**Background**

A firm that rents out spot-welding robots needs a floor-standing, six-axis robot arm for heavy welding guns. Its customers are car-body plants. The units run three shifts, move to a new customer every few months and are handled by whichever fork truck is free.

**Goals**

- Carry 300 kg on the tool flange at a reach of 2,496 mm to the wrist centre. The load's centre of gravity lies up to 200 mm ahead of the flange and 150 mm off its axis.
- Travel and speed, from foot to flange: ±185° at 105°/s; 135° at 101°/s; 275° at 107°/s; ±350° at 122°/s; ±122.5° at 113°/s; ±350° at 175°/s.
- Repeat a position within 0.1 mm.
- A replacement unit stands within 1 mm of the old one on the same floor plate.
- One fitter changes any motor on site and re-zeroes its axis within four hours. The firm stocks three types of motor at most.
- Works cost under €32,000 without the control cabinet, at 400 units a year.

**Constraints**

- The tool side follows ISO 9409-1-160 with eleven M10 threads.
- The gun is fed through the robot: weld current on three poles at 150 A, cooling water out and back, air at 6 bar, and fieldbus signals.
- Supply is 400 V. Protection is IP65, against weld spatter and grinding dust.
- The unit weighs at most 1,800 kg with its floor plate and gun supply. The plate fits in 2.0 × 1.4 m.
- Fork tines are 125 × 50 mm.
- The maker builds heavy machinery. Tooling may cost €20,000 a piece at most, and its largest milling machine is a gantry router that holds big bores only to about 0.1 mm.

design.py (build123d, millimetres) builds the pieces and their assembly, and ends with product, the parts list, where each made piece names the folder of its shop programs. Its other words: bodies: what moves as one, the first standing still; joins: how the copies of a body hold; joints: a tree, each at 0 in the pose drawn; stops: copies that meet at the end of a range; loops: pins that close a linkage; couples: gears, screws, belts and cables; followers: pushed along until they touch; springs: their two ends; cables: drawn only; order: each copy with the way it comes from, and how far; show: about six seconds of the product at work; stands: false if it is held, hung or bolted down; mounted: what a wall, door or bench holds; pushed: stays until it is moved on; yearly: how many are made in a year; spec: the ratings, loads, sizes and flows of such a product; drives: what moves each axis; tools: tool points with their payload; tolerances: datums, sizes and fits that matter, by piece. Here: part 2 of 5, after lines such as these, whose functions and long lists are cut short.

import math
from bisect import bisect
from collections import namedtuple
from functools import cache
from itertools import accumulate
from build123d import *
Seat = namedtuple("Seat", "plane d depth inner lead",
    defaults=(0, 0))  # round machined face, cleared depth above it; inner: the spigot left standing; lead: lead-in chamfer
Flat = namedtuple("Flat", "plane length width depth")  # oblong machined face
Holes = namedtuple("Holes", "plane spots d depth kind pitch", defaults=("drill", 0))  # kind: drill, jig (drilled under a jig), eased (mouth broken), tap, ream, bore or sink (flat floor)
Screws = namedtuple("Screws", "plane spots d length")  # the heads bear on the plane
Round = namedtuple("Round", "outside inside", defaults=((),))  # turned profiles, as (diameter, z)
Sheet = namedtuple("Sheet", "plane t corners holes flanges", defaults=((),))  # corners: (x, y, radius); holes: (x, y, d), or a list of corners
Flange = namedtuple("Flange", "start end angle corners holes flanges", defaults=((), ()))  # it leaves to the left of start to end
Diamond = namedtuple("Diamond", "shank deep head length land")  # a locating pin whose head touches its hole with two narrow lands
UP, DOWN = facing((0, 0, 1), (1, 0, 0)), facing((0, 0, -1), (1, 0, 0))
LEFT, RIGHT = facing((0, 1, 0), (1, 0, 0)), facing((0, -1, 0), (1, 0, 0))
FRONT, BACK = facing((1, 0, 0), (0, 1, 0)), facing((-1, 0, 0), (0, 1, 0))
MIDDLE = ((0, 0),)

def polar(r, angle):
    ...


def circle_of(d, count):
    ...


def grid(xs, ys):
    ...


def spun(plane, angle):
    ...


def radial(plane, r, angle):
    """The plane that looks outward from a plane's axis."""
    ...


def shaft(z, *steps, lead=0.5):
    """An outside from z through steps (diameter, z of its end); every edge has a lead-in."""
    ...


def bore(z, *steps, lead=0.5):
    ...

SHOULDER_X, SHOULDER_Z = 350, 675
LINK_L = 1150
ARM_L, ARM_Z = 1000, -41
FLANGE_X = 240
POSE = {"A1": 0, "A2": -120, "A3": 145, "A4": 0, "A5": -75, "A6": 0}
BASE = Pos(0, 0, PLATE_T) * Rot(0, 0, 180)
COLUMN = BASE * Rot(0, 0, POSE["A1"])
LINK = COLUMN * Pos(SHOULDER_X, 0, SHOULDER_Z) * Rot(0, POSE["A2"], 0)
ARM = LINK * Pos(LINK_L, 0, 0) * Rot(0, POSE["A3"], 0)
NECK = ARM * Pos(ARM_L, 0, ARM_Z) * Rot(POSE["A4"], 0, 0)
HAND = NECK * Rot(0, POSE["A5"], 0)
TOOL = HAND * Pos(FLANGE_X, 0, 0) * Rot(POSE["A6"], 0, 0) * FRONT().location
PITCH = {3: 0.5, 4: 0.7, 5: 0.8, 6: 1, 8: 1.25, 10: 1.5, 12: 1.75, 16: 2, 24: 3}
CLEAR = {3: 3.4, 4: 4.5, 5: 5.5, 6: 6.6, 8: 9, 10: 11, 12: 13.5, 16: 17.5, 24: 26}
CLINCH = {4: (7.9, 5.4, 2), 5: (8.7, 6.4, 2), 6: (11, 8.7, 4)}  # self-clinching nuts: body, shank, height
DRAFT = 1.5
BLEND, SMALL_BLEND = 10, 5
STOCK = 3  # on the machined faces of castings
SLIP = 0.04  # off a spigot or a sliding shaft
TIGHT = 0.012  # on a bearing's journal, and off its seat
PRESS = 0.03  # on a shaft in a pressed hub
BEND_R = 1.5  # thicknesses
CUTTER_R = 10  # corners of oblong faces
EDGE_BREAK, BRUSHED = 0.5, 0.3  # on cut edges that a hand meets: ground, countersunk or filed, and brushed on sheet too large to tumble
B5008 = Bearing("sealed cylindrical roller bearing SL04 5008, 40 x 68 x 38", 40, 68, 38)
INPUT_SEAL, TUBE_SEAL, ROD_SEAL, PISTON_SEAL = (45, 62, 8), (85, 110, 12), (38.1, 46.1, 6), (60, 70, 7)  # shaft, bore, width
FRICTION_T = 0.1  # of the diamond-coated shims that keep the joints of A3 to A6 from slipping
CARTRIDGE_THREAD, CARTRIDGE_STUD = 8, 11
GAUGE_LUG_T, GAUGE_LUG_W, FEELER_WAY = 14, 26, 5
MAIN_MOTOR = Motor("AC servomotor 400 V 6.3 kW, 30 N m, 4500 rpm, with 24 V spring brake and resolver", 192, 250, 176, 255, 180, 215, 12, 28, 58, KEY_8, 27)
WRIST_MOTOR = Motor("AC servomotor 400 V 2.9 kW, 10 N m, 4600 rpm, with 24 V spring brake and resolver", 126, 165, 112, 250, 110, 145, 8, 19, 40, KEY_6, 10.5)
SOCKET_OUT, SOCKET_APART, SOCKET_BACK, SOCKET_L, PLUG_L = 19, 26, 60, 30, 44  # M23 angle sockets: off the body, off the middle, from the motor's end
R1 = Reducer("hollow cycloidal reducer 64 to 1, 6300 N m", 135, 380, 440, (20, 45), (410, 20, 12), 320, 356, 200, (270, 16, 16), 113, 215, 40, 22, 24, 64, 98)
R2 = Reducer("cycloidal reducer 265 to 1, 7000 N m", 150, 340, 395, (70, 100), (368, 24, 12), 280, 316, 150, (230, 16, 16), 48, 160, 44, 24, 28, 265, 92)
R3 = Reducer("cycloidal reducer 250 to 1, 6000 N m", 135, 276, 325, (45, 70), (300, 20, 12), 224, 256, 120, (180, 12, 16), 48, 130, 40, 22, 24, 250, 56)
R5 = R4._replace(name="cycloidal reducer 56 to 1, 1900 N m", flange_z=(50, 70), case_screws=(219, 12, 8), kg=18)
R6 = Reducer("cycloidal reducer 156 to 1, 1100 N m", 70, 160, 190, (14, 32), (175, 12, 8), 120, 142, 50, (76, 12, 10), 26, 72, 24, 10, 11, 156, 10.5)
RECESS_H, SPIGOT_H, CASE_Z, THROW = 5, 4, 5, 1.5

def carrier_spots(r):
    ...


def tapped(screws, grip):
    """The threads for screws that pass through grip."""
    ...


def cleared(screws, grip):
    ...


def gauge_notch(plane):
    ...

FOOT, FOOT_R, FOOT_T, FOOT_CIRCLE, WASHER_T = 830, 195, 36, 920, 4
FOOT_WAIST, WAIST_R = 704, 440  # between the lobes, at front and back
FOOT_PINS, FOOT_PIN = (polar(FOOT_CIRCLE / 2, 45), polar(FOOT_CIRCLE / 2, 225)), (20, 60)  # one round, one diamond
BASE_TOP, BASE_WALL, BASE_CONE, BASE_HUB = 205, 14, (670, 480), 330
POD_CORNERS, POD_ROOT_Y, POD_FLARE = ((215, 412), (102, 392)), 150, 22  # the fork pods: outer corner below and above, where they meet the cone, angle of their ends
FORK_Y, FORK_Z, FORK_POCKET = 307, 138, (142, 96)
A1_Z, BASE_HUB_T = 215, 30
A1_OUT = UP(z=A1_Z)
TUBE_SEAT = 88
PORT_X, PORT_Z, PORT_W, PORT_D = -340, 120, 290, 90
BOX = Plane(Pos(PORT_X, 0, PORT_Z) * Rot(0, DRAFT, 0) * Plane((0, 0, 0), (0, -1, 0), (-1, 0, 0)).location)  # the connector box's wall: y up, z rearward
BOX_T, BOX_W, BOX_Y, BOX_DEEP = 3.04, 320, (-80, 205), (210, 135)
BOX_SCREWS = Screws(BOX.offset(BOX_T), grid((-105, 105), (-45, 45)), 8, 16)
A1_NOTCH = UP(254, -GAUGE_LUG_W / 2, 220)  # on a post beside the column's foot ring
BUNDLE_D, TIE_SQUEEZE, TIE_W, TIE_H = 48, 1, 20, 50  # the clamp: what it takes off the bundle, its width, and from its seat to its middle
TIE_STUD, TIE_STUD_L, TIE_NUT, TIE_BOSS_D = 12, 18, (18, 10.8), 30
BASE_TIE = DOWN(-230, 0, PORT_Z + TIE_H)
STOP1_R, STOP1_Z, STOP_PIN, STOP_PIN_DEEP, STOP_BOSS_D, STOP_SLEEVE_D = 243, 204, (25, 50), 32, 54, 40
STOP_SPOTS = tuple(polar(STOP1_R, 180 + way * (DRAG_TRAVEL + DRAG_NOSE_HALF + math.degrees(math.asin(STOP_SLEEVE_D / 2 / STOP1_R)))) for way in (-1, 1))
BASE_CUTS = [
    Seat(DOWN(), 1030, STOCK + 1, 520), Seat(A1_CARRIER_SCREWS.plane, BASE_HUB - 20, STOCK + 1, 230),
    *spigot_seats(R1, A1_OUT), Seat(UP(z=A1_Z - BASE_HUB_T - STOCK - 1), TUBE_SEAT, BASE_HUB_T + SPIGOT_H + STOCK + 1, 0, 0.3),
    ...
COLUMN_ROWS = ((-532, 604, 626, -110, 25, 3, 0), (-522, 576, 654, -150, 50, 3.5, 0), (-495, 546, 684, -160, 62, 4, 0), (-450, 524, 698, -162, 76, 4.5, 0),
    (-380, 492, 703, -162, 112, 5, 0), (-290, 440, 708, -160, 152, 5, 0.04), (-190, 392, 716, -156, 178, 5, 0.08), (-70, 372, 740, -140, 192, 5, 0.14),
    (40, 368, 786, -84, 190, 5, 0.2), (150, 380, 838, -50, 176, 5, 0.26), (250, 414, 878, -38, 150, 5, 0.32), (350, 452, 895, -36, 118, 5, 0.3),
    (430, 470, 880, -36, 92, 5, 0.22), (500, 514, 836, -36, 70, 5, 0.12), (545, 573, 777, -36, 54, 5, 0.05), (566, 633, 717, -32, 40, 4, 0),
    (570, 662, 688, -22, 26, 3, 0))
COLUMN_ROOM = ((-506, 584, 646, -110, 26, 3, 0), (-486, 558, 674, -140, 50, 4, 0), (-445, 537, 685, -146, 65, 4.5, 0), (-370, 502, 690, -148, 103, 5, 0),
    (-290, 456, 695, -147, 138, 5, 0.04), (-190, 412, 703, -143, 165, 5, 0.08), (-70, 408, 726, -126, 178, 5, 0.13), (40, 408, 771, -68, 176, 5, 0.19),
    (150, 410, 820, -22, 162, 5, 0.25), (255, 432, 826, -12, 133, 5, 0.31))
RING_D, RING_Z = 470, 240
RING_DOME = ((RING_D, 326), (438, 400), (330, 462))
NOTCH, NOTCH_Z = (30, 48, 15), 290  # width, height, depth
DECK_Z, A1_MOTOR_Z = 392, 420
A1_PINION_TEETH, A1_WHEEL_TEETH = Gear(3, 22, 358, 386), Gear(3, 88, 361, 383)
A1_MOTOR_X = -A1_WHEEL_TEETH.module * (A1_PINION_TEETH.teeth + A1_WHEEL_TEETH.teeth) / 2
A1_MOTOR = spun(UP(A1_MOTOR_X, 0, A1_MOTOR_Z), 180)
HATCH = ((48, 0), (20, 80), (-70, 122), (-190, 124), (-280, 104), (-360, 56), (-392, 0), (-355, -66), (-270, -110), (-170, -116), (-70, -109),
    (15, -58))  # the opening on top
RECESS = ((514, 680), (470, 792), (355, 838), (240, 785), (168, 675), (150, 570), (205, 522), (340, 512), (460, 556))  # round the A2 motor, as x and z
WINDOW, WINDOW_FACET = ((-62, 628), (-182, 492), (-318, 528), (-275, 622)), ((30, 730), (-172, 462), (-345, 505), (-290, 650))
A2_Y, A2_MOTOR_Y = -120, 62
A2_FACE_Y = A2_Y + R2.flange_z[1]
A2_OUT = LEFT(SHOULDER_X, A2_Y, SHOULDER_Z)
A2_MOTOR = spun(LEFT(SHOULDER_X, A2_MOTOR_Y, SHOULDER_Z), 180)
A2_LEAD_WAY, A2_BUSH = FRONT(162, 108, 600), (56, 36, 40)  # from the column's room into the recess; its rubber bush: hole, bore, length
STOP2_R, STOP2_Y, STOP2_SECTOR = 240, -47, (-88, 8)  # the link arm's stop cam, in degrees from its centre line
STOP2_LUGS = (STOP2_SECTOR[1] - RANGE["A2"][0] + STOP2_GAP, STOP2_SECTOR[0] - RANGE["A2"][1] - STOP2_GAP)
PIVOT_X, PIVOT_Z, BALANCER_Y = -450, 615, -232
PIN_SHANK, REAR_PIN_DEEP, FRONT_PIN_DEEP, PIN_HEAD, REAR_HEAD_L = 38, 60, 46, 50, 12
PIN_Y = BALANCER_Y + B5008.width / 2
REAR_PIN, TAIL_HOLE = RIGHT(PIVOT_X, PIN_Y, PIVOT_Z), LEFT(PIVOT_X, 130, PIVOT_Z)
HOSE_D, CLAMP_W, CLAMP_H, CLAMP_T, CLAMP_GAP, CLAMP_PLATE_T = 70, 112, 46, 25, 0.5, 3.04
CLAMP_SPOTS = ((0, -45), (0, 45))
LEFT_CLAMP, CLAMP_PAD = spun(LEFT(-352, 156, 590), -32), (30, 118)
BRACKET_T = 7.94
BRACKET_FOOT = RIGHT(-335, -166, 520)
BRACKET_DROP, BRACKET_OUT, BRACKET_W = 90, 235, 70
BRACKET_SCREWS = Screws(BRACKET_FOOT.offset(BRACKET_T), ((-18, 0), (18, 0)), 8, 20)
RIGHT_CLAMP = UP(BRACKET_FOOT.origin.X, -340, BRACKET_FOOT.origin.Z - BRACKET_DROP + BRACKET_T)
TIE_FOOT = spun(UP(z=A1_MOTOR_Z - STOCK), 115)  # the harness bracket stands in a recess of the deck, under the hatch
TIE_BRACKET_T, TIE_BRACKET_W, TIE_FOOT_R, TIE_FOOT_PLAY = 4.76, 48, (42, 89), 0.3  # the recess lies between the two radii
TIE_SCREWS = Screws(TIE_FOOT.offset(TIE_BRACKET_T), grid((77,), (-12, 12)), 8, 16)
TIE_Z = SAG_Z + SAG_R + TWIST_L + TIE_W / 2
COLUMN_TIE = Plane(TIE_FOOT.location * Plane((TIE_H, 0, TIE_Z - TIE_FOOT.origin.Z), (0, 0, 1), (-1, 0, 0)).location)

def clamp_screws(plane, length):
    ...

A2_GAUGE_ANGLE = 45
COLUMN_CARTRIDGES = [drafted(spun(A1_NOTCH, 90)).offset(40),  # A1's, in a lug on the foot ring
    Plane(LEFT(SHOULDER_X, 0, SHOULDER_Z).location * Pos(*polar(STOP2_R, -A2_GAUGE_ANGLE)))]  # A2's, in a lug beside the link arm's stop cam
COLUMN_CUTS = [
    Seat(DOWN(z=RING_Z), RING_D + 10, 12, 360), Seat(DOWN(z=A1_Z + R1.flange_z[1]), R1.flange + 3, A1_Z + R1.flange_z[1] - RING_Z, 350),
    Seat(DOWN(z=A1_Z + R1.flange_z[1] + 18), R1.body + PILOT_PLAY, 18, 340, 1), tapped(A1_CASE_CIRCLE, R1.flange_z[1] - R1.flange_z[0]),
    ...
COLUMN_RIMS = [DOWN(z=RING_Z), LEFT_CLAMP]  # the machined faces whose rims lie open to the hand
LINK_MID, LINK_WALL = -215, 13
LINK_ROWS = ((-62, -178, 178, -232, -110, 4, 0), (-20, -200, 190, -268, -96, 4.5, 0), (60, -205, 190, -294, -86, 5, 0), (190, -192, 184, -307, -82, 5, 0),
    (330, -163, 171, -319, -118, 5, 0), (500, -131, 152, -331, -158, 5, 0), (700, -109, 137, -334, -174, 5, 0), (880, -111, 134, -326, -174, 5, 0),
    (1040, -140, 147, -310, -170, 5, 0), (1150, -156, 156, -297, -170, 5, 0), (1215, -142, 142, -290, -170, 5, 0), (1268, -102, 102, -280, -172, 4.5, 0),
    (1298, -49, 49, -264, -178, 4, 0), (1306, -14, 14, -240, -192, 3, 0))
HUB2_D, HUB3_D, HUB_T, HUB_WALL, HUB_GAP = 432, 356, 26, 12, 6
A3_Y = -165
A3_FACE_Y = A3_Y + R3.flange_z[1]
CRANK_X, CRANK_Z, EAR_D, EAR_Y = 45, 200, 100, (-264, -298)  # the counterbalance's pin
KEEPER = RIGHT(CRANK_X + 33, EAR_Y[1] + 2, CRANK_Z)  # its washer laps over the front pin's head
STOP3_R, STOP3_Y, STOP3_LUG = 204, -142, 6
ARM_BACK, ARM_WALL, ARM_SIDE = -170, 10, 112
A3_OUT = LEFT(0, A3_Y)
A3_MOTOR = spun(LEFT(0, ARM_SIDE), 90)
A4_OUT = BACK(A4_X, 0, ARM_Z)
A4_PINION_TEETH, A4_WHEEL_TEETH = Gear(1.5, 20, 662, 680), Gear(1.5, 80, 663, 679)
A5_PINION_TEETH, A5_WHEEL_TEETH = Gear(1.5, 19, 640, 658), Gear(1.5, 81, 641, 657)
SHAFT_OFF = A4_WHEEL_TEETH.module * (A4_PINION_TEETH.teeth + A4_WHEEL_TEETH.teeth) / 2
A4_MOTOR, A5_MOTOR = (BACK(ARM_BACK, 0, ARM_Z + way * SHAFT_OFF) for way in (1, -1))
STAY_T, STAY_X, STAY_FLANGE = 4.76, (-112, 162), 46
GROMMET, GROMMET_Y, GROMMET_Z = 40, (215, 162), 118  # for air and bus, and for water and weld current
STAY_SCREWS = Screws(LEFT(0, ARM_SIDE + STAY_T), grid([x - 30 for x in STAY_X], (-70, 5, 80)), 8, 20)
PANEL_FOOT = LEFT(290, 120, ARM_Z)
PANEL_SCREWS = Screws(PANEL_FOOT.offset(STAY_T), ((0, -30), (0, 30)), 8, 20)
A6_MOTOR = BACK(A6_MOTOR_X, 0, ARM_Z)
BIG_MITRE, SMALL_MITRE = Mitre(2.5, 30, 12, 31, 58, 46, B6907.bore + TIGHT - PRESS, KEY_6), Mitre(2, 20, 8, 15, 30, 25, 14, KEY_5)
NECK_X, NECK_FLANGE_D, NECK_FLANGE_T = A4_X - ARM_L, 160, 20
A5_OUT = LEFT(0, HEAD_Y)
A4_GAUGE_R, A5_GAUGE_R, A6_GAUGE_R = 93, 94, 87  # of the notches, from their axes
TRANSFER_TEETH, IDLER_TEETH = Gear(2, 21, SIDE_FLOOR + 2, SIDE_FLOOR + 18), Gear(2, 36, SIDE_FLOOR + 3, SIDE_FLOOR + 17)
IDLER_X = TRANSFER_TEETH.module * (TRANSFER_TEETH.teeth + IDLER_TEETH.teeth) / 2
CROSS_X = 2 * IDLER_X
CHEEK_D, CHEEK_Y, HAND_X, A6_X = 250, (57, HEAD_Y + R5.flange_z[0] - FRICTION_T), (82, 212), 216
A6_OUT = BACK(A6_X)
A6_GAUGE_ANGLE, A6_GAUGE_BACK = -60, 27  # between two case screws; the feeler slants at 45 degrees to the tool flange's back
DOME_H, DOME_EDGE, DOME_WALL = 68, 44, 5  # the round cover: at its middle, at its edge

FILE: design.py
DOME_POST = R5.flange_z[1] - R5.flange_z[0] + FRICTION_T
DOME_SCREWS = Screws(UP(z=DOME_POST + 14), tuple(polar(110, a) for a in (60, 180, 300)), 5, 25)
DOME_CUTS = [Seat(DOWN(), CHEEK_D + 20, STOCK + 1, 220), Holes(DOWN(), DOME_SCREWS.spots, 25, DOME_POST, "sink"),
    Holes(UP(z=DOME_H - 12), DOME_SCREWS.spots, 10, DOME_H - 26 - DOME_POST, "sink"), cleared(DOME_SCREWS, 14)._replace(kind="jig")]

# Tool flange to ISO 9409-1-160-11-M10
ISO_CIRCLE, ISO_PILOT, ISO_RECESS, ISO_PIN = 160, 100, 7, 10
FLANGE_T = FLANGE_X - A6_X
ISO_SPOTS = tuple(polar(ISO_CIRCLE / 2, 90 + 30 * k) for k in range(12))
FLANGE_DOWEL = Diamond(ISO_PIN + PRESS, 12, 9.96, 25, 2.5)  # its distance from the pilot may stray by 0.13 either way
FLANGE_CAP = (30, 6)  # closes the A6 reducer's grease room
FLANGE = Round(shaft(-FLANGE_T - SPIGOT_H, (R6.recess - SLIP, FRICTION_T - FLANGE_T), (200, 0), lead=1), bore(-FLANGE_T - SPIGOT_H, (FLANGE_CAP[0], -ISO_RECESS), (ISO_PILOT, 0)))
FLANGE_SCREWS = Screws(UP(z=-ISO_RECESS - 10), carrier_spots(R6), 10, 20)
A6_NOTCH = DOWN(*polar(A6_GAUGE_R, A6_GAUGE_ANGLE), FRICTION_T - FLANGE_T)
FLANGE_CUTS = [Holes(UP(), ISO_SPOTS[1:], 10, 16.5, "tap"), Holes(UP(), ISO_SPOTS[:1], ISO_PIN, FLANGE_DOWEL.deep, "ream"),
    Holes(UP(z=-ISO_RECESS), FLANGE_SCREWS.spots, CLEAR[10], FLANGE_T - ISO_RECESS + 1), Holes(UP(z=-ISO_RECESS), FLANGE_SCREWS.spots, 17, 10, "sink"),
    gauge_notch(A6_NOTCH)]

# ---------------------------------------------------------------- counterbalance, along its axis from the rear pivot

# The oil stands on the rod's side of the piston. Filled to 80 bar with the rod home, it pulls with 22 kN; with the link arm laid forward
# 175 bar give 8.8 kN m of the 13.1 that arm and payload ask, and a fast stroke when hot reaches PEAK_BAR
GAS_BAR, PEAK_BAR = 72, 270
CRANK = (COLUMN.inverse() * LINK * Pos(CRANK_X, BALANCER_Y, CRANK_Z)).position - Vector(PIVOT_X, BALANCER_Y, PIVOT_Z)
BALANCER = COLUMN * Plane((PIVOT_X, BALANCER_Y, PIVOT_Z), (0, 1, 0), CRANK).location
EYE_D, EYE_W, EYE_NECK, EYE_REACH = 120, 36, 50, 72
EYE_BLEND = 12  # from the ring into its neck
STUD, STUD_L, BARREL_THREAD, THREAD_PITCH, RELIEF_W = 24, 32, 82, 2, 5
# The three studs are tightened against their shoulders with 320 N m, the rod held in soft jaws
CAP_RELIEF_R, ROD_RELIEF_R = 2, 1.5  # in the corners of the studs' reliefs
EYE_SHIM = (36, 25, 0, 0.5)  # DIN 988; its thickness is picked so that the accumulators stand above and below when the rear eye is tight
CAP_Z = EYE_REACH + EYE_SHIM[3]
BARREL_Z, BARREL_D, BARREL_BORE, BARREL_GRIP = (88, 412), 82.55, 70, 22
ROD_D, ROD_L, PISTON_L = ROD_SEAL[0], 400, 34
ROD = BALANCER * Pos(0, 0, CRANK.length - EYE_REACH - ROD_L)
HEAD_END, PORT_AT, PORT_R, PORT_THREAD = 492, 430, 56, (22, 1.5)
BARREL = Round(shaft(BARREL_Z[0], (BARREL_THREAD, BARREL_Z[0] + 26), (BARREL_D, BARREL_Z[1] - 26), (BARREL_THREAD, BARREL_Z[1]), lead=1.2),
    bore(BARREL_Z[0], (BARREL_BORE, BARREL_Z[1]), lead=1))
BARREL_GROOVES = [(BARREL_THREAD - 3, z, z + RELIEF_W) for z in (BARREL_Z[0] + 21, BARREL_Z[1] - 26)]
CAP = Round(shaft(EYE_REACH - STUD_L, (STUD, CAP_Z), (94, BARREL_Z[0] + BARREL_GRIP), lead=1.5),
    ((0, EYE_REACH - STUD_L), (0, BARREL_Z[0]), (BARREL_THREAD, BARREL_Z[0]), *bore(BARREL_Z[0], (BARREL_THREAD, BARREL_Z[0] + BARREL_GRIP), lead=1.2)[2:]))
CAP_CUTS = [Holes(DOWN(0, -30, CAP_Z), MIDDLE, 5, BARREL_Z[0] - CAP_Z + 1)]  # vents the room behind the piston
CAP_RELIEFS = [(STUD - 3, CAP_Z - RELIEF_W, CAP_Z, CAP_RELIEF_R)]
CAP_GROOVES = [(-BARREL_THREAD - 1, BARREL_Z[0], BARREL_Z[0] + RELIEF_W)]  # a negative diameter is a groove in a bore
GLAND_RING = (72, 2)  # O-ring on the barrel's end
GLAND_FLOOR = BARREL_Z[1] + 0.8 * GLAND_RING[1]
ROD_BUSH, ROD_BUSH_Z, METAL_GAP = (42.1, ROD_D + 0.08, 0, 25.4), 446, 0.4  # rod and piston run on a bush and a band, clear of the steel
GLAND = Round(shaft(BARREL_Z[1] - BARREL_GRIP, (118, HEAD_END - 12), (60, HEAD_END), lead=1.5),
    bore(BARREL_Z[1] - BARREL_GRIP, (BARREL_THREAD, BARREL_Z[1]), (GLAND_RING[0] + 2 * GLAND_RING[1], GLAND_FLOOR), (54, ROD_BUSH_Z),
        (ROD_BUSH[0] - PRESS, ROD_BUSH_Z + ROD_BUSH[3]), (ROD_D + METAL_GAP, HEAD_END), lead=1))
ROD_SEAL_Z = HEAD_END - 14
GLAND_GROOVES = [(-BARREL_THREAD - 1, BARREL_Z[1] - RELIEF_W, BARREL_Z[1]), (-ROD_SEAL[1], ROD_SEAL_Z - 1, ROD_SEAL_Z + ROD_SEAL[2])]
PORTS = [radial(UP(z=PORT_AT), PORT_R, angle) for angle in (90, -90)]
GLAND_CUTS = [cut for port in PORTS for cut in (Seat(port, 44, 5), Holes(port, MIDDLE, PORT_THREAD[0], 36, "tap", PORT_THREAD[1]))]
PISTON_ROD = Round(shaft(-STUD_L, (STUD, 0), (ROD_D, ROD_L), (STUD, ROD_L + STUD_L), lead=1.5))
ROD_RELIEFS = [(STUD - 3, z, z + RELIEF_W, ROD_RELIEF_R) for z in (-RELIEF_W, ROD_L)]
PISTON_HUB, STUD_RING, STUD_GROOVE = (50, 10), (38, 2.5), (-ROD_D - 4, 3, 6.3)  # an O-ring of 90 Shore A in the piston's hub keeps the oil from the thread
PISTON = Round(shaft(-PISTON_L, (BARREL_BORE - METAL_GAP, 0), PISTON_HUB, lead=1), bore(-PISTON_L, (STUD, 0), (ROD_D + 0.1, PISTON_HUB[1]), lead=1))
PISTON_CUTS = [Holes(DOWN(z=-PISTON_L), circle_of(46, 2), 8, 10)]  # for a pin spanner
GUIDE_BAND, GUIDE_BAND_Z, PISTON_SEAL_Z = (BARREL_BORE - 0.06, 67, 0, 9.5), -29, -6
PISTON_GROOVES = [(PISTON_SEAL[0], PISTON_SEAL_Z - PISTON_SEAL[2], PISTON_SEAL_Z + 1), (GUIDE_BAND[1], GUIDE_BAND_Z, GUIDE_BAND_Z + GUIDE_BAND[3] + 0.2),
    STUD_GROOVE]
TEE_D, TEE_H, TEE_PORT, GAUGE_THREAD = 36, 52, 18, 13.16  # G1/4
FLASK_D, FLASK_L, FLASK_NECK = 112, 138, 50
PIN_ENDS = ((-REAR_PIN_DEEP, B5008.width + REAR_HEAD_L), (-FRONT_PIN_DEEP, PIN_Y - KEEPER.origin.Y - 0.2))
PIN_FITS = (PIN_SHANK + PRESS, B5008.bore + TIGHT)
REAR_PIN_ROUND, FRONT_PIN_ROUND = (Round(shaft(z0, (PIN_FITS[0], 0.5), (PIN_FITS[1], B5008.width), (PIN_HEAD - SLIP, z1))) for z0, z1 in PIN_ENDS)
REAR_PIN_CUTS, FRONT_PIN_CUTS = ([Holes(UP(z=z1), MIDDLE, 12, 18, "tap")] for _, z1 in PIN_ENDS)  # for a puller
REAR_PIN_CUTS += [Holes(side(z=z), MIDDLE, CLEAR[8], 58) for side, z in zip((DOWN, UP), PIN_ENDS[0])]

# ---------------------------------------------------------------- dress pack and connector box

TRAY_T, TRAY_X, TRAY_Y, TRAY_Z, TRAY_H, TRAY_LIP, TRAY_WALLS = 3.04, (-520, 205), (-12, 442), 168, 125, 42, (-372, 150, 162)
LOOP_X, LOOP_R, HOSE_Z = -345, 165, TRAY_Z + TRAY_T + CLAMP_H
LOOP_Y = sum(TRAY_Y) / 2
HOSE_MOUTH, GUIDE_X = 215, 178
SPRING_D, SPRING_WIRE, SPRING_PITCH, SPRING_SEAT_X, SPRING_SEAT_L = 82, 7, 36, -270, 24
TRAY_CLAMP = UP(GUIDE_X, LOOP_Y + LOOP_R, TRAY_Z + TRAY_T)
GUIDE = UP(GUIDE_X, LOOP_Y - LOOP_R, TRAY_Z + TRAY_T)
GUIDE_SCREWS = Screws(DOWN(GUIDE_X, LOOP_Y - LOOP_R, TRAY_Z), CLAMP_SPOTS, 8, 25)
TRAY_SCREWS = Screws(UP(z=TRAY_Z + TRAY_T), grid([x - 30 for x in STAY_X], (165, 240, 315)), 6, 12)
VALVE_Y, VALVE_X, VALVE_Z = 300, (-468, -168), 20
VALVE_PLATE_SCREWS = Screws(TRAY_SCREWS.plane, grid((-400, -300, -200), (VALVE_Y - 24,)), 6, 10)
ISLAND, FIELDBUS = (LEFT(-258, VALVE_Y, 86), 170, 104, 44), (LEFT(-408, VALVE_Y, 86), 112, 108, 40)  # place, length, height, depth
MODULE_FOOT = 7
MODULE_SCREWS = Screws(LEFT(0, VALVE_Y + MODULE_FOOT, 86),
    tuple((plane.origin.X + way * (length / 2 - 7), 0) for plane, length, *_ in (ISLAND, FIELDBUS) for way in (-1, 1)), 5, 12)
PANEL_X, PANEL_OUT, PANEL_Z = PANEL_FOOT.origin.X - 34, 292, (-106, 96)
UNION_THREAD, UNION_L, UNION_SHANK, UNION_TAIL = (16, 1.5), 40, 14, 24
AIR_UNIONS, WATER_UNIONS, WELD_POLES = ([FRONT(PANEL_X + STAY_T, y, z) for y in ys] for z, ys in ((62, (172, 216, 260)), (16, (194, 238)), (-30, (172, 216, 260))))
PANEL_PORTS = AIR_UNIONS + WATER_UNIONS + WELD_POLES
HOLDER_T, HOLDER_D, HOLDER_Z, HOLDER_LUG = 19.05, 234, -21, (140, 16)
HOLDER_CLAMP = spun(DOWN(-235, 0, HOLDER_Z), 90)
HOLDER_SCREW = Screws(LEFT(HOLDER_LUG[0] - 13, HOLDER_LUG[1], HOLDER_Z + HOLDER_T / 2), MIDDLE, 8, 30)
CHANGER_D, CHANGER_H = 196, 62
CHANGER_SCREWS = Screws(UP(z=31), ISO_SPOTS[1:], 10, 45)
MEDIA_MODULE, SIGNAL_MODULE, CURRENT_MODULE = (104, 124, 66, 3), (70, 96, 56, 2), (42, 78, 60, 3)  # depth, width, height, couplings in a row
COUPLER_SCREWS, COUPLER_SIDES = Screws(FRONT(CHANGER_D / 2 + 21, 0, 18), ((-24, 0), (24, 0)), 6, 30), (-90, 90, 0)
LID_LEAN = 15
LID = Plane(BOX.location * Pos(0, BOX_Y[0], BOX_DEEP[0] + 0.5) * Rot(-LID_LEAN, 0, 0))
LID_L = (BOX_Y[1] - BOX_Y[0]) / math.cos(math.radians(LID_LEAN))
LID_HOLES = grid((40, 250), (20,))  # up the lid, and behind it
LID_SCREWS = [Screws(Plane(LID.location * Plane((way * (BOX_W / 2 + BOX_T), 0, 0), (0, 1, 0), (way, 0, 0)).location),
        tuple((y, -way * z) for y, z in LID_HOLES), 5, 8) for way in (-1, 1)]
INLETS = [Plane(LID.location * Pos(x, y, BOX_T)) for x, y in ((-70, 110), (-70, 225))]  # motor cable, weld current
INLET, INLET_CUT, INLET_SPOTS = (118, 46, 96), (86, 34), grid((-51.5, 51.5), (-16, 16))  # size 16 B
DATA_INLETS, DATA_THREAD = [Plane(LID.location * Pos(x, 225, BOX_T)) for x in (105, 45)], (25, 1.5)  # resolver data, fieldbus
LID_UNIONS = [Plane(LID.location * Pos(x, 60, BOX_T)) for x in (25, 70, 115)]  # water in and out, air
A1_DRAIN = DOWN(0, -64, A1_Z - BASE_HUB_T)  # the A1 gear's oil runs off through the base's hub and a hose to a valve in the lid
DRAIN_VALVE = Plane(LID.location * Pos(-20, 60, BOX_T))
BASE_CUTS += [Seat(A1_DRAIN, 34, STOCK + 1), Holes(A1_DRAIN, MIDDLE, UNION_THREAD[0], BASE_HUB_T + SPIGOT_H + 4, "tap", UNION_THREAD[1])]
CASE_ROOM, CASE_WALL, CASE_FLOOR, CASE_H, CASE_RIM, CASE_LID_T = (190, 104, 8), 3, 5, 62, 12, 4  # the sealed case of the board
CASE = Plane(BOX.location * Pos(0, 133, BOX_T))
CASE_SCREWS, CASE_LID_SCREWS = Screws(CASE.offset(CASE_FLOOR), grid((-114, 114), (-40, 40)), 4, 10), Screws(CASE.offset(CASE_H + CASE_LID_T),
    grid((-101, 101), (-58, 58)), 4, 10)
BOARD_SIZE, BOARD_T, BOARD_Y, STANDOFF_H = (180, 80), 1.6, 9, 10
BOARD = Plane(CASE.location * Pos(0, BOARD_Y, CASE_FLOOR + STANDOFF_H))
BOARD_SCREWS = Screws(BOARD.offset(BOARD_T), grid((-84, 0, 84), (-34, 34)), 3, 6)
STANDOFF_SPOTS = [(x, y + BOARD_Y) for x, y in BOARD_SCREWS.spots]
RESOLVER_PLUGS, DATA_PLUG = grid((-67, -43, -19, 19, 43, 67), (-29,)), (60, 28)
EARTH_SCREW = Screws(UP(*polar(FOOT_CIRCLE / 2, 135), FOOT_T + STOCK + 2), MIDDLE, 8, 16)
GLAND_Z, GLAND_L = 44, 20
GLANDS = [*(RIGHT(x, -CASE_ROOM[1] / 2, GLAND_Z) for x, _ in RESOLVER_PLUGS), FRONT(CASE_ROOM[0] / 2, 18, GLAND_Z)]
BOND_SCREW = Screws(Plane(BOX.location * Pos(-105, 0, BOX_T + 2)), MIDDLE, 8, 16)  # joins the motor cable's earth core to box and base
EARTH_LUG, BOND_LUG = spun(EARTH_SCREW.plane.offset(-2), 135), spun(BOND_SCREW.plane.offset(-2), 40)
BASE_CUTS += [tapped(EARTH_SCREW, 2), tapped(BOND_SCREW, BOX_T + 2)]
CARTRIDGE = Round(shaft(-CARTRIDGE_STUD, (CARTRIDGE_THREAD, 0), (20, 12), lead=0.8), bore(-CARTRIDGE_STUD, (4, 12), lead=0.3))
CARTRIDGE_GROOVES = [(6.2, -2.65, 0)]


def setback(t):
    """From the outside of a square bend to where the sheet is flat."""
    return t * (1 + BEND_R)


def tab(length, height, r=6):
    return (0, 0), (length, 0), (length, height, r), (0, height, r)


def oblong(x, y, length, width, r):
    return [(x + i * length / 2, y + k * width / 2, r) for i, k in ((-1, -1), (1, -1), (1, 1), (-1, 1))]


def holes_for(plane, screws, *size):
    """The screws' holes in a sheet that lies on the plane; they clear the screws if no size is given."""
    spots = [plane.to_local_coords(place.position) for place in places(*screws)]
    return [(p.X, p.Y, *(size or [CLEAR[screws.d]])) for p in spots]


def tray_sheet():
    plane, s, (back, near, far) = UP(z=TRAY_Z), setback(TRAY_T), TRAY_WALLS
    y0, y1, high = TRAY_Y[0] + s, TRAY_Y[1] - s, TRAY_H - 2 * s
    walls = [Flange(a, b, 90, tab(math.dist(a, b), high, 0), (), [Flange((0, high), (math.dist(a, b), high), 90, tab(math.dist(a, b), TRAY_LIP - s))])
        for a, b in (((back, y1), (near, y1)), ((far, y0), (back, y0)))]
    holes = [*holes_for(plane, TRAY_SCREWS), *holes_for(plane, VALVE_PLATE_SCREWS), *holes_for(plane, GUIDE_SCREWS), *holes_for(plane, clamp_screws(TRAY_CLAMP, 0))]
    return Sheet(plane, TRAY_T, ((TRAY_X[0], y0, 140), (TRAY_X[1], y0, 12), (TRAY_X[1], y1, 12), (TRAY_X[0], y1, 140)), holes, walls)


def stay_sheet():
    """At x = 0; the sheet's own x is the forearm's z."""
    s = setback(STAY_T)
    top, side, out, foot = TRAY_Z - s, ARM_SIDE + s, TRAY_Y[1] - 20, (100, -90)
    flanges = [Flange((foot[0], side), (foot[1], side), 90, tab(foot[0] - foot[1], STAY_FLANGE - s),
            [(foot[0] + y, 30 - s, CLEAR[8]) for _, y in STAY_SCREWS.spots[:3]]),
        Flange((top, out), (top, side + 18), 90, tab(out - side - 18, STAY_FLANGE - s), [(out - y, 30 - s, CLINCH[6][1]) for _, y in TRAY_SCREWS.spots[:3]])]
    return Sheet(Plane((0, 0, 0), (0, 0, 1), (-1, 0, 0)), STAY_T, ((-130, side, 8), (top, side, 4), (top, out), (90, out, 20), (-130, 300, 20)),
        [(GROMMET_Z, y, GROMMET) for y in GROMMET_Y], flanges)


def valve_sheet():
    plane, s = RIGHT(y=VALVE_Y), setback(TRAY_T)
    (x0, x1), top = VALVE_X, TRAY_Z - s
    flange = Flange((x0, top), (x1, top), 90, tab(x1 - x0, 38 - s), [(x - x0, VALVE_Y - y - s, CLINCH[6][1]) for x, y in VALVE_PLATE_SCREWS.spots])
    return Sheet(plane, TRAY_T, ((x0, VALVE_Z, 8), (x1, VALVE_Z, 8), (x1, top), (x0, top)), holes_for(plane, MODULE_SCREWS, CLINCH[5][1]), [flange])


def panel_sheet():
    s = setback(STAY_T)
    side, (low, high), half = PANEL_FOOT.origin.Y + s, PANEL_Z, 48
    foot = Flange((side, ARM_Z - half), (side, ARM_Z + half), 90, tab(2 * half, 54 - s),
        [(half + y, PANEL_FOOT.origin.X - PANEL_X - s, CLEAR[8]) for _, y in PANEL_SCREWS.spots])
    return Sheet(FRONT(PANEL_X), STAY_T, ((side, low, 6), (PANEL_OUT, low, 30), (PANEL_OUT, high, 14), (side, high, 14)),
        [(p.origin.Y, p.origin.Z, UNION_THREAD[0] + 0.5) for p in PANEL_PORTS], [foot])


def bracket_sheet():
    s, half = setback(BRACKET_T), BRACKET_W / 2
    low = s - BRACKET_DROP
    arm = Flange((half, low), (-half, low), 90, tab(BRACKET_W, BRACKET_OUT - s),
        [(half, BRACKET_FOOT.origin.Y - RIGHT_CLAMP.origin.Y + y - s, CLEAR[8]) for _, y in CLAMP_SPOTS])
    return Sheet(BRACKET_FOOT, BRACKET_T, ((-half, low), (half, low), (half, 20, 6), (-half, 20, 6)), holes_for(BRACKET_FOOT, BRACKET_SCREWS), [arm])


def tie_sheet():
    """Its foot lies on the deck; its upright carries the column's harness clamp."""
    start, end, half = TIE_H + setback(TIE_BRACKET_T), TIE_FOOT_R[1], TIE_BRACKET_W / 2
    high = TIE_Z - TIE_FOOT.origin.Z - setback(TIE_BRACKET_T)
    upright = Flange((start, -half), (start, half), 90, tab(TIE_BRACKET_W, high + 20, CUTTER_R), [(half, high, CLEAR[TIE_STUD])])
    return Sheet(TIE_FOOT, TIE_BRACKET_T, ((start, -half), (end, -half, CUTTER_R), (end, half, CUTTER_R), (start, half)), holes_for(TIE_FOOT, TIE_SCREWS), [upright])


def box_sheet():
    s, lean = setback(BOX_T), math.radians(LID_LEAN)
    half, low, high = BOX_W / 2 - s, BOX_Y[0] + s, BOX_Y[1] - 3
    first = low + BOX_T
    deep = [BOX_DEEP[0] - s - (y - BOX_Y[0]) * math.tan(lean) - 6 for y in (first, high)]
    spots = [BOX.to_local_coords(place.position) for place in places(*LID_SCREWS[0])]
    length = high - first
    flanges = [Flange((-half, first), (-half, high), 90, ((0, 0), (length, 0), (length, deep[1], 4), (0, deep[0], 4)),
            [(p.Y - first, p.Z - s, CLINCH[5][1]) for p in spots]),
        Flange((half, high), (half, first), 90, ((0, 0), (length, 0), (length, deep[0], 4), (0, deep[1], 4)),
            [(high - p.Y, p.Z - s, CLINCH[5][1]) for p in spots]),
        Flange((half - BOX_T, low), (BOX_T - half, low), 90, tab(2 * (half - BOX_T), BOX_DEEP[0] - s - 2, 4))]
    holes = [(0, 0, PORT_D), *holes_for(BOX, BOX_SCREWS), *holes_for(BOX, BOND_SCREW), *holes_for(BOX, CASE_SCREWS, CLINCH[4][1])]
    return Sheet(BOX, BOX_T, ((-half, low), (half, low), (half, high), (-half, high)), holes, flanges)


def lid_sheet():
    r = BEND_R * BOX_T
    half, top = BOX_W / 2 - r, LID_L - 4
    length = top - 6
    flanges = [Flange((-half, 0), (-half, length), -90, tab(length, 30 - r), [(y, z - r, CLEAR[5]) for y, z in LID_HOLES]),
        Flange((half, length), (half, 0), -90, tab(length, 30 - r), [(length - y, z - r, CLEAR[5]) for y, z in LID_HOLES]),
        Flange((BOX_T - half, top), (half - BOX_T, top), LID_LEAN - 90, tab(2 * (half - BOX_T), BOX_DEEP[1] - 5, 4))]
    holes = [(*tuple(LID.to_local_coords(plane.origin))[:2], d + 0.5) for planes, (d, _) in ((DATA_INLETS, DATA_THREAD), ([*LID_UNIONS, DRAIN_VALVE], UNION_THREAD))
        for plane in planes]
    for inlet in INLETS:
        holes += [oblong(*tuple(LID.to_local_coords(inlet.origin))[:2], *INLET_CUT, 3), *holes_for(LID, inlet_screws(inlet), CLINCH[4][1])]
    return Sheet(LID, BOX_T, ((-half, 0), (half, 0), (half, top), (-half, top)), holes, flanges)


def inlet_screws(plane):
    return Screws(plane.offset(5), INLET_SPOTS, 4, 10)


# ---------------------------------------------------------------- where the turning parts stand

def meshed(gear, spin, other, way):
    """The angle at which a gear's teeth fit those of its neighbour, which sees it in the direction way."""
    return way + 180 - 180 / other.teeth + (way - spin) * gear.teeth / other.teeth


A1_ROTOR = COLUMN * spun(UP(A1_MOTOR_X), meshed(A1_WHEEL_TEETH, 0, A1_PINION_TEETH, 180)).location
WRIST_AXIS = ARM * FRONT(0, 0, ARM_Z).location
A4_ROTOR = WRIST_AXIS * Pos(0, SHAFT_OFF) * Rot(0, 0, meshed(A4_WHEEL_TEETH, 10 * 360 / A4_WHEEL_TEETH.teeth, A4_PINION_TEETH, 90))
A5_ROTOR = WRIST_AXIS * Pos(0, -SHAFT_OFF) * Rot(0, 0, meshed(A5_WHEEL_TEETH, 10 * 360 / A5_WHEEL_TEETH.teeth, A5_PINION_TEETH, -90))
FIRST_SPIN = 180 / SMALL_MITRE.teeth + POSE["A5"]
IDLER_SPIN = meshed(TRANSFER_TEETH, FIRST_SPIN, IDLER_TEETH, 0)
SECOND_SPIN = meshed(IDLER_TEETH, IDLER_SPIN, TRANSFER_TEETH, 0)
FIRST_CROSS, IDLER_AXIS, SECOND_CROSS = (HAND * spun(RIGHT(x), spin).location for x, spin in ((0, FIRST_SPIN), (IDLER_X, IDLER_SPIN), (CROSS_X, SECOND_SPIN)))
A6_INPUT = HAND * spun(FRONT(CROSS_X), 180 - SECOND_SPIN + 180 / SMALL_MITRE.teeth).location
FLIP = Rot(180, 0, 0)
MAIN_MOTORS = [COLUMN * A1_MOTOR.location, COLUMN * A2_MOTOR.location, ARM * A3_MOTOR.location]
WRIST_MOTORS = [ARM * plane.location for plane in (A4_MOTOR, A5_MOTOR, A6_MOTOR)]
REDUCERS = [BASE * A1_OUT.location, COLUMN * A2_OUT.location, ARM * A3_OUT.location, ARM * A4_OUT.location, HAND * A5_OUT.location, HAND * A6_OUT.location]
CARRIERS = [REDUCERS[0], LINK * LEFT(0, A2_Y).location, LINK * LEFT(LINK_L, A3_Y).location, NECK * BACK(NECK_X).location, NECK * A5_OUT.location,
    TOOL * DOWN(z=-FLANGE_T).location]
CLAMPS = [COLUMN * LEFT_CLAMP.location, COLUMN * RIGHT_CLAMP.location, ARM * TRAY_CLAMP.location, TOOL * HOLDER_CLAMP.location]
TIES = [BASE * BASE_TIE.location, COLUMN * COLUMN_TIE.location]

def sockets(m, turn=0):
    """A motor's power and resolver sockets; their mouths look along z."""
    return [Pos(m.body / 2 + SOCKET_OUT, y, m.length - SOCKET_BACK) * Rot(180 - turn, 0, 0) for y in (-SOCKET_APART, SOCKET_APART)]


MAIN_SOCKETS = [motor * socket for motor in MAIN_MOTORS for socket in sockets(MAIN_MOTOR)]
WRIST_SOCKETS = [motor * socket for motor, turn in zip(WRIST_MOTORS, (0, 0, 180)) for socket in sockets(WRIST_MOTOR, turn)]

# ---------------------------------------------------------------- features

ON_FACE = (Align.CENTER, Align.CENTER, Align.MIN)
UNDER_FACE = (Align.CENTER, Align.CENTER, Align.MAX)
SLOPE = math.tan(math.radians(DRAFT))


def half_section(outside, inside=()):
    """The sketch that is revolved about Z."""
    inside = inside or ((0, outside[0][1]), (0, outside[-1][1]))
    corners = [(d / 2, z) for d, z in (*outside, *inside[::-1])]
    with BuildSketch(Plane.XZ) as sketch:
        Polygon(*dict.fromkeys(corners), align=None)
    return sketch.sketch


def turned(plane, outside, inside=()):
    """A body of revolution about the plane's normal."""
    with BuildPart() as part:
        revolve(half_section(outside, inside), Axis.Z)
    return part.part.moved(plane.location)


def boss(plane, d, height, draft=DRAFT):
    """A cast boss: d across at the plane, and wider at its root, height behind."""
    return turned(plane, ((d + 2 * height * math.tan(math.radians(draft)), -height), (d, 0)))


def pocket(plane, d, depth, draft=2 * DRAFT):
    """A cast pocket: d across at its floor on the plane, with a blunted corner."""
    return turned(plane, ((d - 6, 0), (d, 3), (d + 2 * depth * math.tan(math.radians(draft)), depth)))


def pad(plane, length, width, height, r=12, draft=2 * DRAFT):
    """An oblong cast boss."""
    grow = height * math.tan(math.radians(draft))
    with BuildPart() as part:
        for at, more in ((plane.offset(-height), grow), (plane, 0)):
            with BuildSketch(at):
                RectangleRounded(length + 2 * more, width + 2 * more, r + more)
        loft(ruled=True)
    return part.part


def outline(plane, corners, r):
    with BuildSketch(plane) as sketch:
        Polygon(*corners, align=None)
        if r:
            fillet(sketch.vertices(), r)
    return sketch.sketch


def oval(plane, points, grow=0):
    """A smooth closed outline through points, widened by grow."""
    middle = sum((Vector(p) for p in points), Vector()) / len(points)
    with BuildSketch(plane) as sketch:
        with BuildLine():
            Spline(*[Vector(p) + (Vector(p) - middle).normalized() * grow for p in points], periodic=True)
        make_face()
    return sketch.sketch


def sector(plane, radii, angles, height):
    """A cast cam or lug between two radii and two angles; it narrows from its root, height behind the plane."""
    with BuildPart() as part:
        for at, less in ((plane.offset(-height), 0), (plane, height * SLOPE)):
            with BuildSketch(at):
                with BuildLine():
                    arcs = [[polar(r, a) for a in (angles[0] + math.degrees(less / r), sum(angles) / 2, angles[1] - math.degrees(less / r))]
                        for r in (radii[0] + less, radii[1] - less)]
                    for arc in arcs:
                        ThreePointArc(*arc)
                    for end in (0, 2):
                        Line(arcs[0][end], arcs[1][end])
                make_face()
        loft()
    return part.part


def ridge(plane, first, last, reach=400):
    """What lies between x = first and last of the parting plane, with draft to both sides of it."""
    lean = reach * SLOPE
    with BuildPart() as part:
        extrude(outline(Plane.XZ, ((first, 0), (first + lean, -reach), (last - lean, -reach), (last, 0), (last - lean, reach), (first + lean, reach)), 0),
            reach, both=True)
    return part.part.moved(plane.location)


def cross_section(x, low, high, right, left, n, lean, mid):
    """The outline at x, highest at y = mid. n: 2 an ellipse, 5 nearly square. Both halves have draft from mid."""
    z, half, edges, count = (low + high) / 2, (high - low) / 2, [], 16
    for wide, skew in ((left - mid, lean), (right - mid, 0)):
        draft = min(1.6 * SLOPE * abs(wide), 0.6 * half)
        turns = [k * math.pi / 400 for k in range(401)]
        shares = [(abs(math.sin(t)) ** (2 / n) if 0 < k < 400 else 0, math.copysign(abs(math.cos(t)) ** (2 / n), math.cos(t))) for k, t in enumerate(turns)]
        fine = [Vector(x, mid + wide * out * (1 - skew * up), z + (half - draft * out) * up) for out, up in shares]
        run = [0, *accumulate((b - a).length for a, b in zip(fine, fine[1:]))]
        spots = [(bisect(run, s := run[-1] * k / count) - 1, s) for k in range(1, count)]
        points = [fine[0], *(fine[i] + (fine[i + 1] - fine[i]) * ((s - run[i]) / (run[i + 1] - run[i])) for i, s in spots), fine[-1]]
        ways = [Vector(0, way * wide, -draft).normalized() * (run[-1] / count) for way in (1, -1)]
        edges.append(Edge.make_spline(points, ways, parameters=list(range(count + 1)), scale=False))
    return Wire(edges)


def even(rows):
    """Rows at even steps, on curves that pass through the given ones and never overshoot them."""
    steps = [math.hypot(b[0] - a[0], max(abs(v - u) for u, v in zip(a[1:5], b[1:5]))) for a, b in zip(rows, rows[1:])]
    rates = [[(v - u) / h for u, v in zip(a, b)] for a, b, h in zip(rows, rows[1:], steps)]
    slopes = [rates[0], *([2 * p * q / (p + q) if p * q > 0 else 0 for p, q in zip(a, b)] for a, b in zip(rates, rates[1:])), rates[-1]]
    out, count = [], min(max(round(sum(steps) / 35), 14), 40)
    for i in range(count):
        s, k = i * sum(steps) / (count - 1), 0
        while k < len(steps) - 1 and s > steps[k]:
            s, k = s - steps[k], k + 1
        t, h = s / steps[k], steps[k]
        out.append([(1 + 2 * t) * (1 - t) ** 2 * a + t * (1 - t) ** 2 * h * p + t * t * (3 - 2 * t) * b + t * t * (t - 1) * h * q
                for a, b, p, q in zip(rows[k], rows[k + 1], slopes[k], slopes[k + 1])])
    return out


@cache
def sculpted(rows, mid=0):
    """A smooth solid lofted along X, parted at y = mid."""
    return Solid.make_loft([cross_section(*row, mid) for row in even(rows)])


def cored(rows, mid=0, strakes=36):
    """The hollow inside a sculpted body, ruled from row to row"""
    return Solid.make_loft([Wire.make_polygon(cross_section(*row, mid).positions([k / strakes for k in range(strakes)]))
            for row in even(rows)[:-1:2] + [rows[-1]]], ruled=True)


def tap_drill(holes):
    """Diameter and depth of the hole drilled before a tap, a reamer or a boring head."""
    pitch = holes.pitch or PITCH.get(holes.d, 0)
    return (round(holes.d - pitch + 0.01, 1), holes.depth + 2 * pitch) if holes.kind == "tap" else (round(holes.d) - (0.2 if holes.d < 13 else 0.5), holes.depth)


def places(plane, spots, *_):
    return [plane.location * Pos(*spot) for spot in spots]


def cutters(cut):
    """The room that a seat, flat or pattern of holes takes from a piece."""
    if isinstance(cut, Flat):
        with BuildPart() as part:
            with BuildSketch(cut.plane):
                RectangleRounded(cut.length, cut.width, CUTTER_R)
            extrude(amount=cut.depth)
        return [part.part]
    if isinstance(cut, Seat):
        outside, inside = ((cut.d, 0), (cut.d, cut.depth)), ((cut.inner, 0), (cut.inner, cut.depth))
        if is_spigot(cut):
            inside = (inside[0], (cut.inner, SPIGOT_H - cut.lead), (cut.inner - 4 * cut.lead, SPIGOT_H + cut.lead), (cut.inner - 4 * cut.lead, cut.depth))
        elif cut.lead:
            outside, inside = (outside[0], (cut.d, cut.depth - cut.lead), (cut.d + 2 * cut.lead + 0.2, cut.depth + 0.1)), (inside[0], (cut.inner, cut.depth + 0.1))
        return [turned(cut.plane, outside, inside)]
    profile = [(cut.d, -cut.depth), (cut.d, 0.5)]
    if cut.kind in ("tap", "ream", "bore"):
        d, depth = tap_drill(cut)
        profile = [(d, -depth), (d, -cut.depth), *profile]
    if cut.kind == "eased":
        profile = [profile[0], (cut.d, -EDGE_BREAK), (cut.d + 4 * EDGE_BREAK, EDGE_BREAK)]
    if cut.kind != "sink":
        profile = [(0, profile[0][1] - 0.3 * profile[0][0]), *profile]
    hole = turned(Plane.XY, profile)
    return [hole.moved(place) for place in places(*cut)]


def is_spigot(seat):
    return seat.inner % 1 != 0


def machine(cuts):
    """Takes the machined faces, then the holes, from the piece being built."""
    for drilled in (False, True):
        if rooms := [room for cut in cuts if isinstance(cut, Holes) == drilled for room in cutters(cut)]:
            add(rooms, mode=Mode.SUBTRACT)


def break_rims(part, planes):
    """Breaks the edge where the machined face in each plane runs out into the cast skin."""
    flats = part.faces().filter_by(GeomType.PLANE)
    faces = [face for plane in planes for face in flats if plane.contains(face.vertices()[0].center(), 0.001) and face.normal_at().dot(plane.z_dir) > 0.9999]
    chamfer([edge for face in faces for edge in face.outer_wire().edges()], EDGE_BREAK)


# ---------------------------------------------------------------- castings

def base_body(wall, bottom, top):
    """The cone with its two fork pods and the connector port, wall inside the skin."""
    def at(z, low, high):
        return low + (high - low) * (z - FOOT_T) / (BASE_TOP - FOOT_T)

    with BuildPart() as body:
        for z in (bottom, top):
            x0, y0 = (at(z, low, high) - wall for low, high in zip(*POD_CORNERS))
            x1, y1 = x0 + (y0 - POD_ROOT_Y) * math.tan(math.radians(POD_FLARE)), POD_ROOT_Y
            with BuildSketch(UP(z=z)) as plan:
                Polygon((x1, y1), (x0, y0), (-x0, y0), (-x1, y1), (-x1, -y1), (-x0, -y0), (x0, -y0), (x1, -y1), align=None)
                fillet(plan.vertices(), 24 - wall)
        loft(ruled=True)
        fillet(body.edges().group_by(Axis.Z)[-1], 14 - wall / 2)
        revolve(half_section([(at(z, *BASE_CONE) - 2.3 * wall, z) for z in (bottom, top + 3)]), Axis.Z)
        length = -PORT_X - 1.5 * wall - (top - 4 - PORT_Z) * SLOPE
        add(pad(UP(-length / 2, 0, top - 4), length, PORT_W - 2 * wall, top - 4 - bottom, 20 - wall, DRAFT))
    return body.part


def base_cores():
    """The two fork pockets and the cable port."""
    cores = []
    for y in (-FORK_Y, FORK_Y):
        with BuildPart() as core:
            with BuildSketch(FRONT(0, y, FORK_Z)):
                RectangleRounded(*FORK_POCKET, 14)
            extrude(amount=300, both=True)
        cores.append(core.part)
    return cores + [turned(BACK(-220, 0, PORT_Z), ((PORT_D, 0), (PORT_D, 170)))]


def base_room():
    with BuildPart() as room:  # hollow from below
        add(base_body(BASE_WALL, -STOCK - 1, A1_Z - BASE_HUB_T - 2 * STOCK))
        for y in (-FORK_Y - 15, FORK_Y + 15):  # the walls round the fork pockets
            add(pad(DOWN(0, y, FORK_Z - FORK_POCKET[1] / 2 - BASE_WALL), 640, FORK_POCKET[0] + 2 * BASE_WALL + 30, 118, 12, DRAFT), mode=Mode.SUBTRACT)
        add([boss(DOWN(x, y, STOP1_Z - STOP_PIN_DEEP - 16), STOP_BOSS_D, 40) for x, y in STOP_SPOTS], mode=Mode.SUBTRACT)
        add(boss(BASE_TIE.offset(STOCK), TIE_BOSS_D, 20), mode=Mode.SUBTRACT)
        add(boss(UP(z=A1_Z + 40), TUBE_SEAT - 12, 90))
    return room.part


def base_pattern():
    with BuildPart() as base:
        add(pad(UP(z=FOOT_T + STOCK), FOOT - 2, FOOT - 2, FOOT_T + 2 * STOCK, FOOT_R, DRAFT))
        add([boss(DOWN(way * (FOOT_WAIST / 2 + WAIST_R), 0, -2 * STOCK), 2 * WAIST_R, 2 * FOOT_T) for way in (-1, 1)], mode=Mode.SUBTRACT)
        add(base_body(0, FOOT_T, BASE_TOP))
        add([boss(UP(x, y, STOP1_Z + STOCK), STOP_BOSS_D, 70) for x, y in STOP_SPOTS])
        add(boss(UP(z=A1_Z + STOCK), BASE_HUB, 16))
        add(boss(UP(z=A1_Z + SPIGOT_H + STOCK), R1.recess + 8, 8))
        add(pad(A1_NOTCH, GAUGE_LUG_T + 4, GAUGE_LUG_W, 64, 3, DRAFT))  # the gauge post
    return base.part


def make_base():
    with BuildPart() as base:
        add(base_pattern())
        add([base_room(), *base_cores()], mode=Mode.SUBTRACT)
        machine(BASE_CUTS)
        exits = [Vector(x, y, FOOT_T + STOCK) for x, y in FOOT_PINS]
        chamfer([rim for rim in base.edges().filter_by(GeomType.CIRCLE) if any((rim.arc_center - at).length < 0.01 for at in exits)], EDGE_BREAK)
    return base.part


def shoulder(y):
    return RIGHT(SHOULDER_X, y, SHOULDER_Z)


def motor_recess(floor, grow):
    with BuildPart() as recess:
        loft([oval(RIGHT(y=floor), RECESS, grow - 6), oval(RIGHT(y=floor + 260), RECESS, grow + 7)])
    return recess.part


def column_pattern():
    with BuildPart() as column:
        add(sculpted(COLUMN_ROWS))
        with BuildPart():  # the foot ring and its domed shoulder
            with BuildSketch(Plane.XZ):
                with BuildLine():
                    dome = ThreePointArc(*[(d / 2, z) for d, z in RING_DOME])
                    Polyline(dome @ 1, (0, RING_DOME[-1][1]), (0, RING_Z - STOCK), (RING_D / 2, RING_Z - STOCK), dome @ 0)
                make_face()
            revolve(axis=Axis.Z)
            add(turned(UP(A1_MOTOR_X), ((120, 335), (260, 380), (298, 405), (298, 470), (250, 500))))  # under the A1 motor
        fillet(column.edges(Select.NEW), BLEND)
        add(pocket(shoulder(A2_FACE_Y - STOCK), 2 * STOP2_R + 60, 150, 10), mode=Mode.SUBTRACT)  # room for the link arm's hub
        for angles in ((STOP2_LUGS[0], STOP2_LUGS[0] + 12), (STOP2_LUGS[1] - 12, STOP2_LUGS[1])):
            add(sector(shoulder(STOP2_Y - 21), (STOP2_R - 19, STOP2_R + 26), angles, 21 - STOP2_Y))
            add(sector(LEFT(SHOULDER_X, 30, SHOULDER_Z), (STOP2_R - 40, STOP2_R + 26), (-angles[1], -angles[0]), 30))
        add(turned(REAR_PIN, ((130, -70), (112, -12), (54, -9), (48, STOCK))))
        add([pad(LEFT_CLAMP.offset(STOCK), *CLAMP_PAD, 70), pad(BRACKET_FOOT.offset(STOCK), 66, 36, 50)])
        fillet(column.edges(Select.NEW), SMALL_BLEND)
        add(motor_recess(A2_MOTOR_Y + STOCK, 0), mode=Mode.SUBTRACT)
        tip = COLUMN_CARTRIDGES[0].from_local_coords((-GAUGE_LUG_W / 2, 0))  # the two gauge lugs
        add(pad(RIGHT(tip.X - 8, tip.Y, tip.Z - GAUGE_LUG_T / 2), GAUGE_LUG_W + 16, GAUGE_LUG_T, -tip.Y, 3, DRAFT))
        add(sector(shoulder(-GAUGE_LUG_T), (STOP2_R - 30, STOP2_R + GAUGE_LUG_W / 2), (A2_GAUGE_ANGLE - 4, A2_GAUGE_ANGLE + 4), GAUGE_LUG_T))
    return column.part


def column_cores():
    """The room with its hatch and window, the A1 gear room, the A2 gear room, and the notches of the foot ring."""
    with BuildPart() as room:
        add(cored(COLUMN_ROOM))
        add(motor_recess(A2_FACE_Y - 40, 16), mode=Mode.SUBTRACT)
        add(boss(LEFT(SHOULDER_X, 46, SHOULDER_Z), R2.flange + 10, 140), mode=Mode.SUBTRACT)
        add(pocket(shoulder(A2_FACE_Y + 10), 2 * STOP2_R + 84, 150, 10), mode=Mode.SUBTRACT)
        add(boss(LEFT(PIVOT_X, PIN_Y + REAR_PIN_DEEP + 28, PIVOT_Z), 44, 40, 25), mode=Mode.SUBTRACT)  # behind the rear pin
        add(boss(UP(z=A1_MOTOR_Z), 250, 20), mode=Mode.SUBTRACT)
        add(boss(A1_MOTOR.offset(STOCK), MAIN_MOTOR.corner + 30, 24), mode=Mode.SUBTRACT)
        add(pocket(A1_MOTOR.offset(STOCK), MAIN_MOTOR.corner + 24, 110, 1))
        extrude(oval(UP(z=620), HATCH), 230)
        loft([outline(RIGHT(y=y), corners, 12) for y, corners in ((110, WINDOW), (165, WINDOW), (215, WINDOW_FACET))], ruled=True)
        add([turned(A2_LEAD_WAY, ((A2_BUSH[0], -62), (A2_BUSH[0], 28))), boss(TAIL_HOLE, 54, 100)])
    with BuildPart() as a1_room:
        face = A1_Z + R1.flange_z[1]
        revolve(half_section(((R1.flange - 4, RING_Z - 10), (R1.flange - 4, face - STOCK), (R1.body - 2 * STOCK, face - STOCK),
                (R1.body - 2 * STOCK, face + 12), (R1.body + 8, face + 17), (R1.body + 8, DECK_Z - 8), (R1.body - 8, DECK_Z), (98, DECK_Z),
                (98, A1_MOTOR_Z + 10))), Axis.Z)
        add(turned(UP(A1_MOTOR_X), ((82, A1_PINION_TEETH.start - 6), (82, A1_MOTOR_Z + 10))))
    a2_room = turned(A2_OUT, ((R2.body - 2 * STOCK, R2.flange_z[1] - 45), (R2.body - 2 * STOCK, R2.flange_z[1] + 12), (R2.body + 6, R2.flange_z[1] + 17),
            (R2.body + 6, R2.length), (R2.body + 2, R2.length + 2)))
    notches = [pad(Plane(radial(UP(z=NOTCH_Z), RING_D / 2 - NOTCH[2], k * 360 / R1.case_screws[1]).location * Rot(0, 180, 0)), NOTCH[1], NOTCH[0], 20, 6)
        for k in range(R1.case_screws[1])]
    return [room.part, a1_room.part, a2_room, notches]


def make_column():
    with BuildPart() as column:
        add(column_pattern())
        for core in column_cores():
            add(core, mode=Mode.SUBTRACT)
        machine(COLUMN_CUTS)
        break_rims(column, COLUMN_RIMS)
    return column.part


HUBS = ((0, HUB2_D, A2_Y, A2_FACE_Y - HUB_GAP + STOCK, R2), (LINK_L, HUB3_D, A3_Y, A3_FACE_Y - HUB_GAP, R3))  # x, diameter, y of the carrier's face and of the rim


def hub_drum(x, d, face, rim, r):
    deep = rim - face + HUB_T + STOCK
    return turned(LEFT(x, rim), ((d - 22, -deep), (d - 2, 5 - deep), (d + 2 * (deep - 16) * SLOPE, 16 - deep), (d, 0)))


def link_pattern():
    with BuildPart() as link:
        add(sculpted(LINK_ROWS, LINK_MID))
        for hub in HUBS:
            add(hub_drum(*hub))
        fillet(link.edges(Select.NEW), BLEND)
        add(sector(LEFT(y=HUBS[0][3]), (HUB2_D / 2 - 8, STOP2_R + 21), (-STOP2_SECTOR[1], -STOP2_SECTOR[0]), 46))  # the A2 stop cam
        add(sector(LEFT(LINK_L, STOP3_Y + 16), (HUB3_D / 2 - 8, STOP3_R + 20), (180 - STOP3_LUG, 180 + STOP3_LUG), 52))  # the A3 stop lug
        add(turned(RIGHT(CRANK_X, LINK_MID, CRANK_Z),
                ((EAR_D - 30, -75), (EAR_D - 4, -62), (EAR_D, 0), (EAR_D - 5, LINK_MID - EAR_Y[1] - 6), (EAR_D - 17, LINK_MID - EAR_Y[1]))))
        for x, d, face, rim, r in HUBS:  # each hub is a hood over its reducer
            add(pocket(LEFT(x, face - 2), d - 2 * HUB_WALL - 4, 110, DRAFT), mode=Mode.SUBTRACT)
            add(turned(LEFT(x, face), ((r.carrier + 14, -3), (r.carrier + 6, STOCK), (r.recess + 12, STOCK), (r.recess + 6, SPIGOT_H + STOCK))))
    return link.part
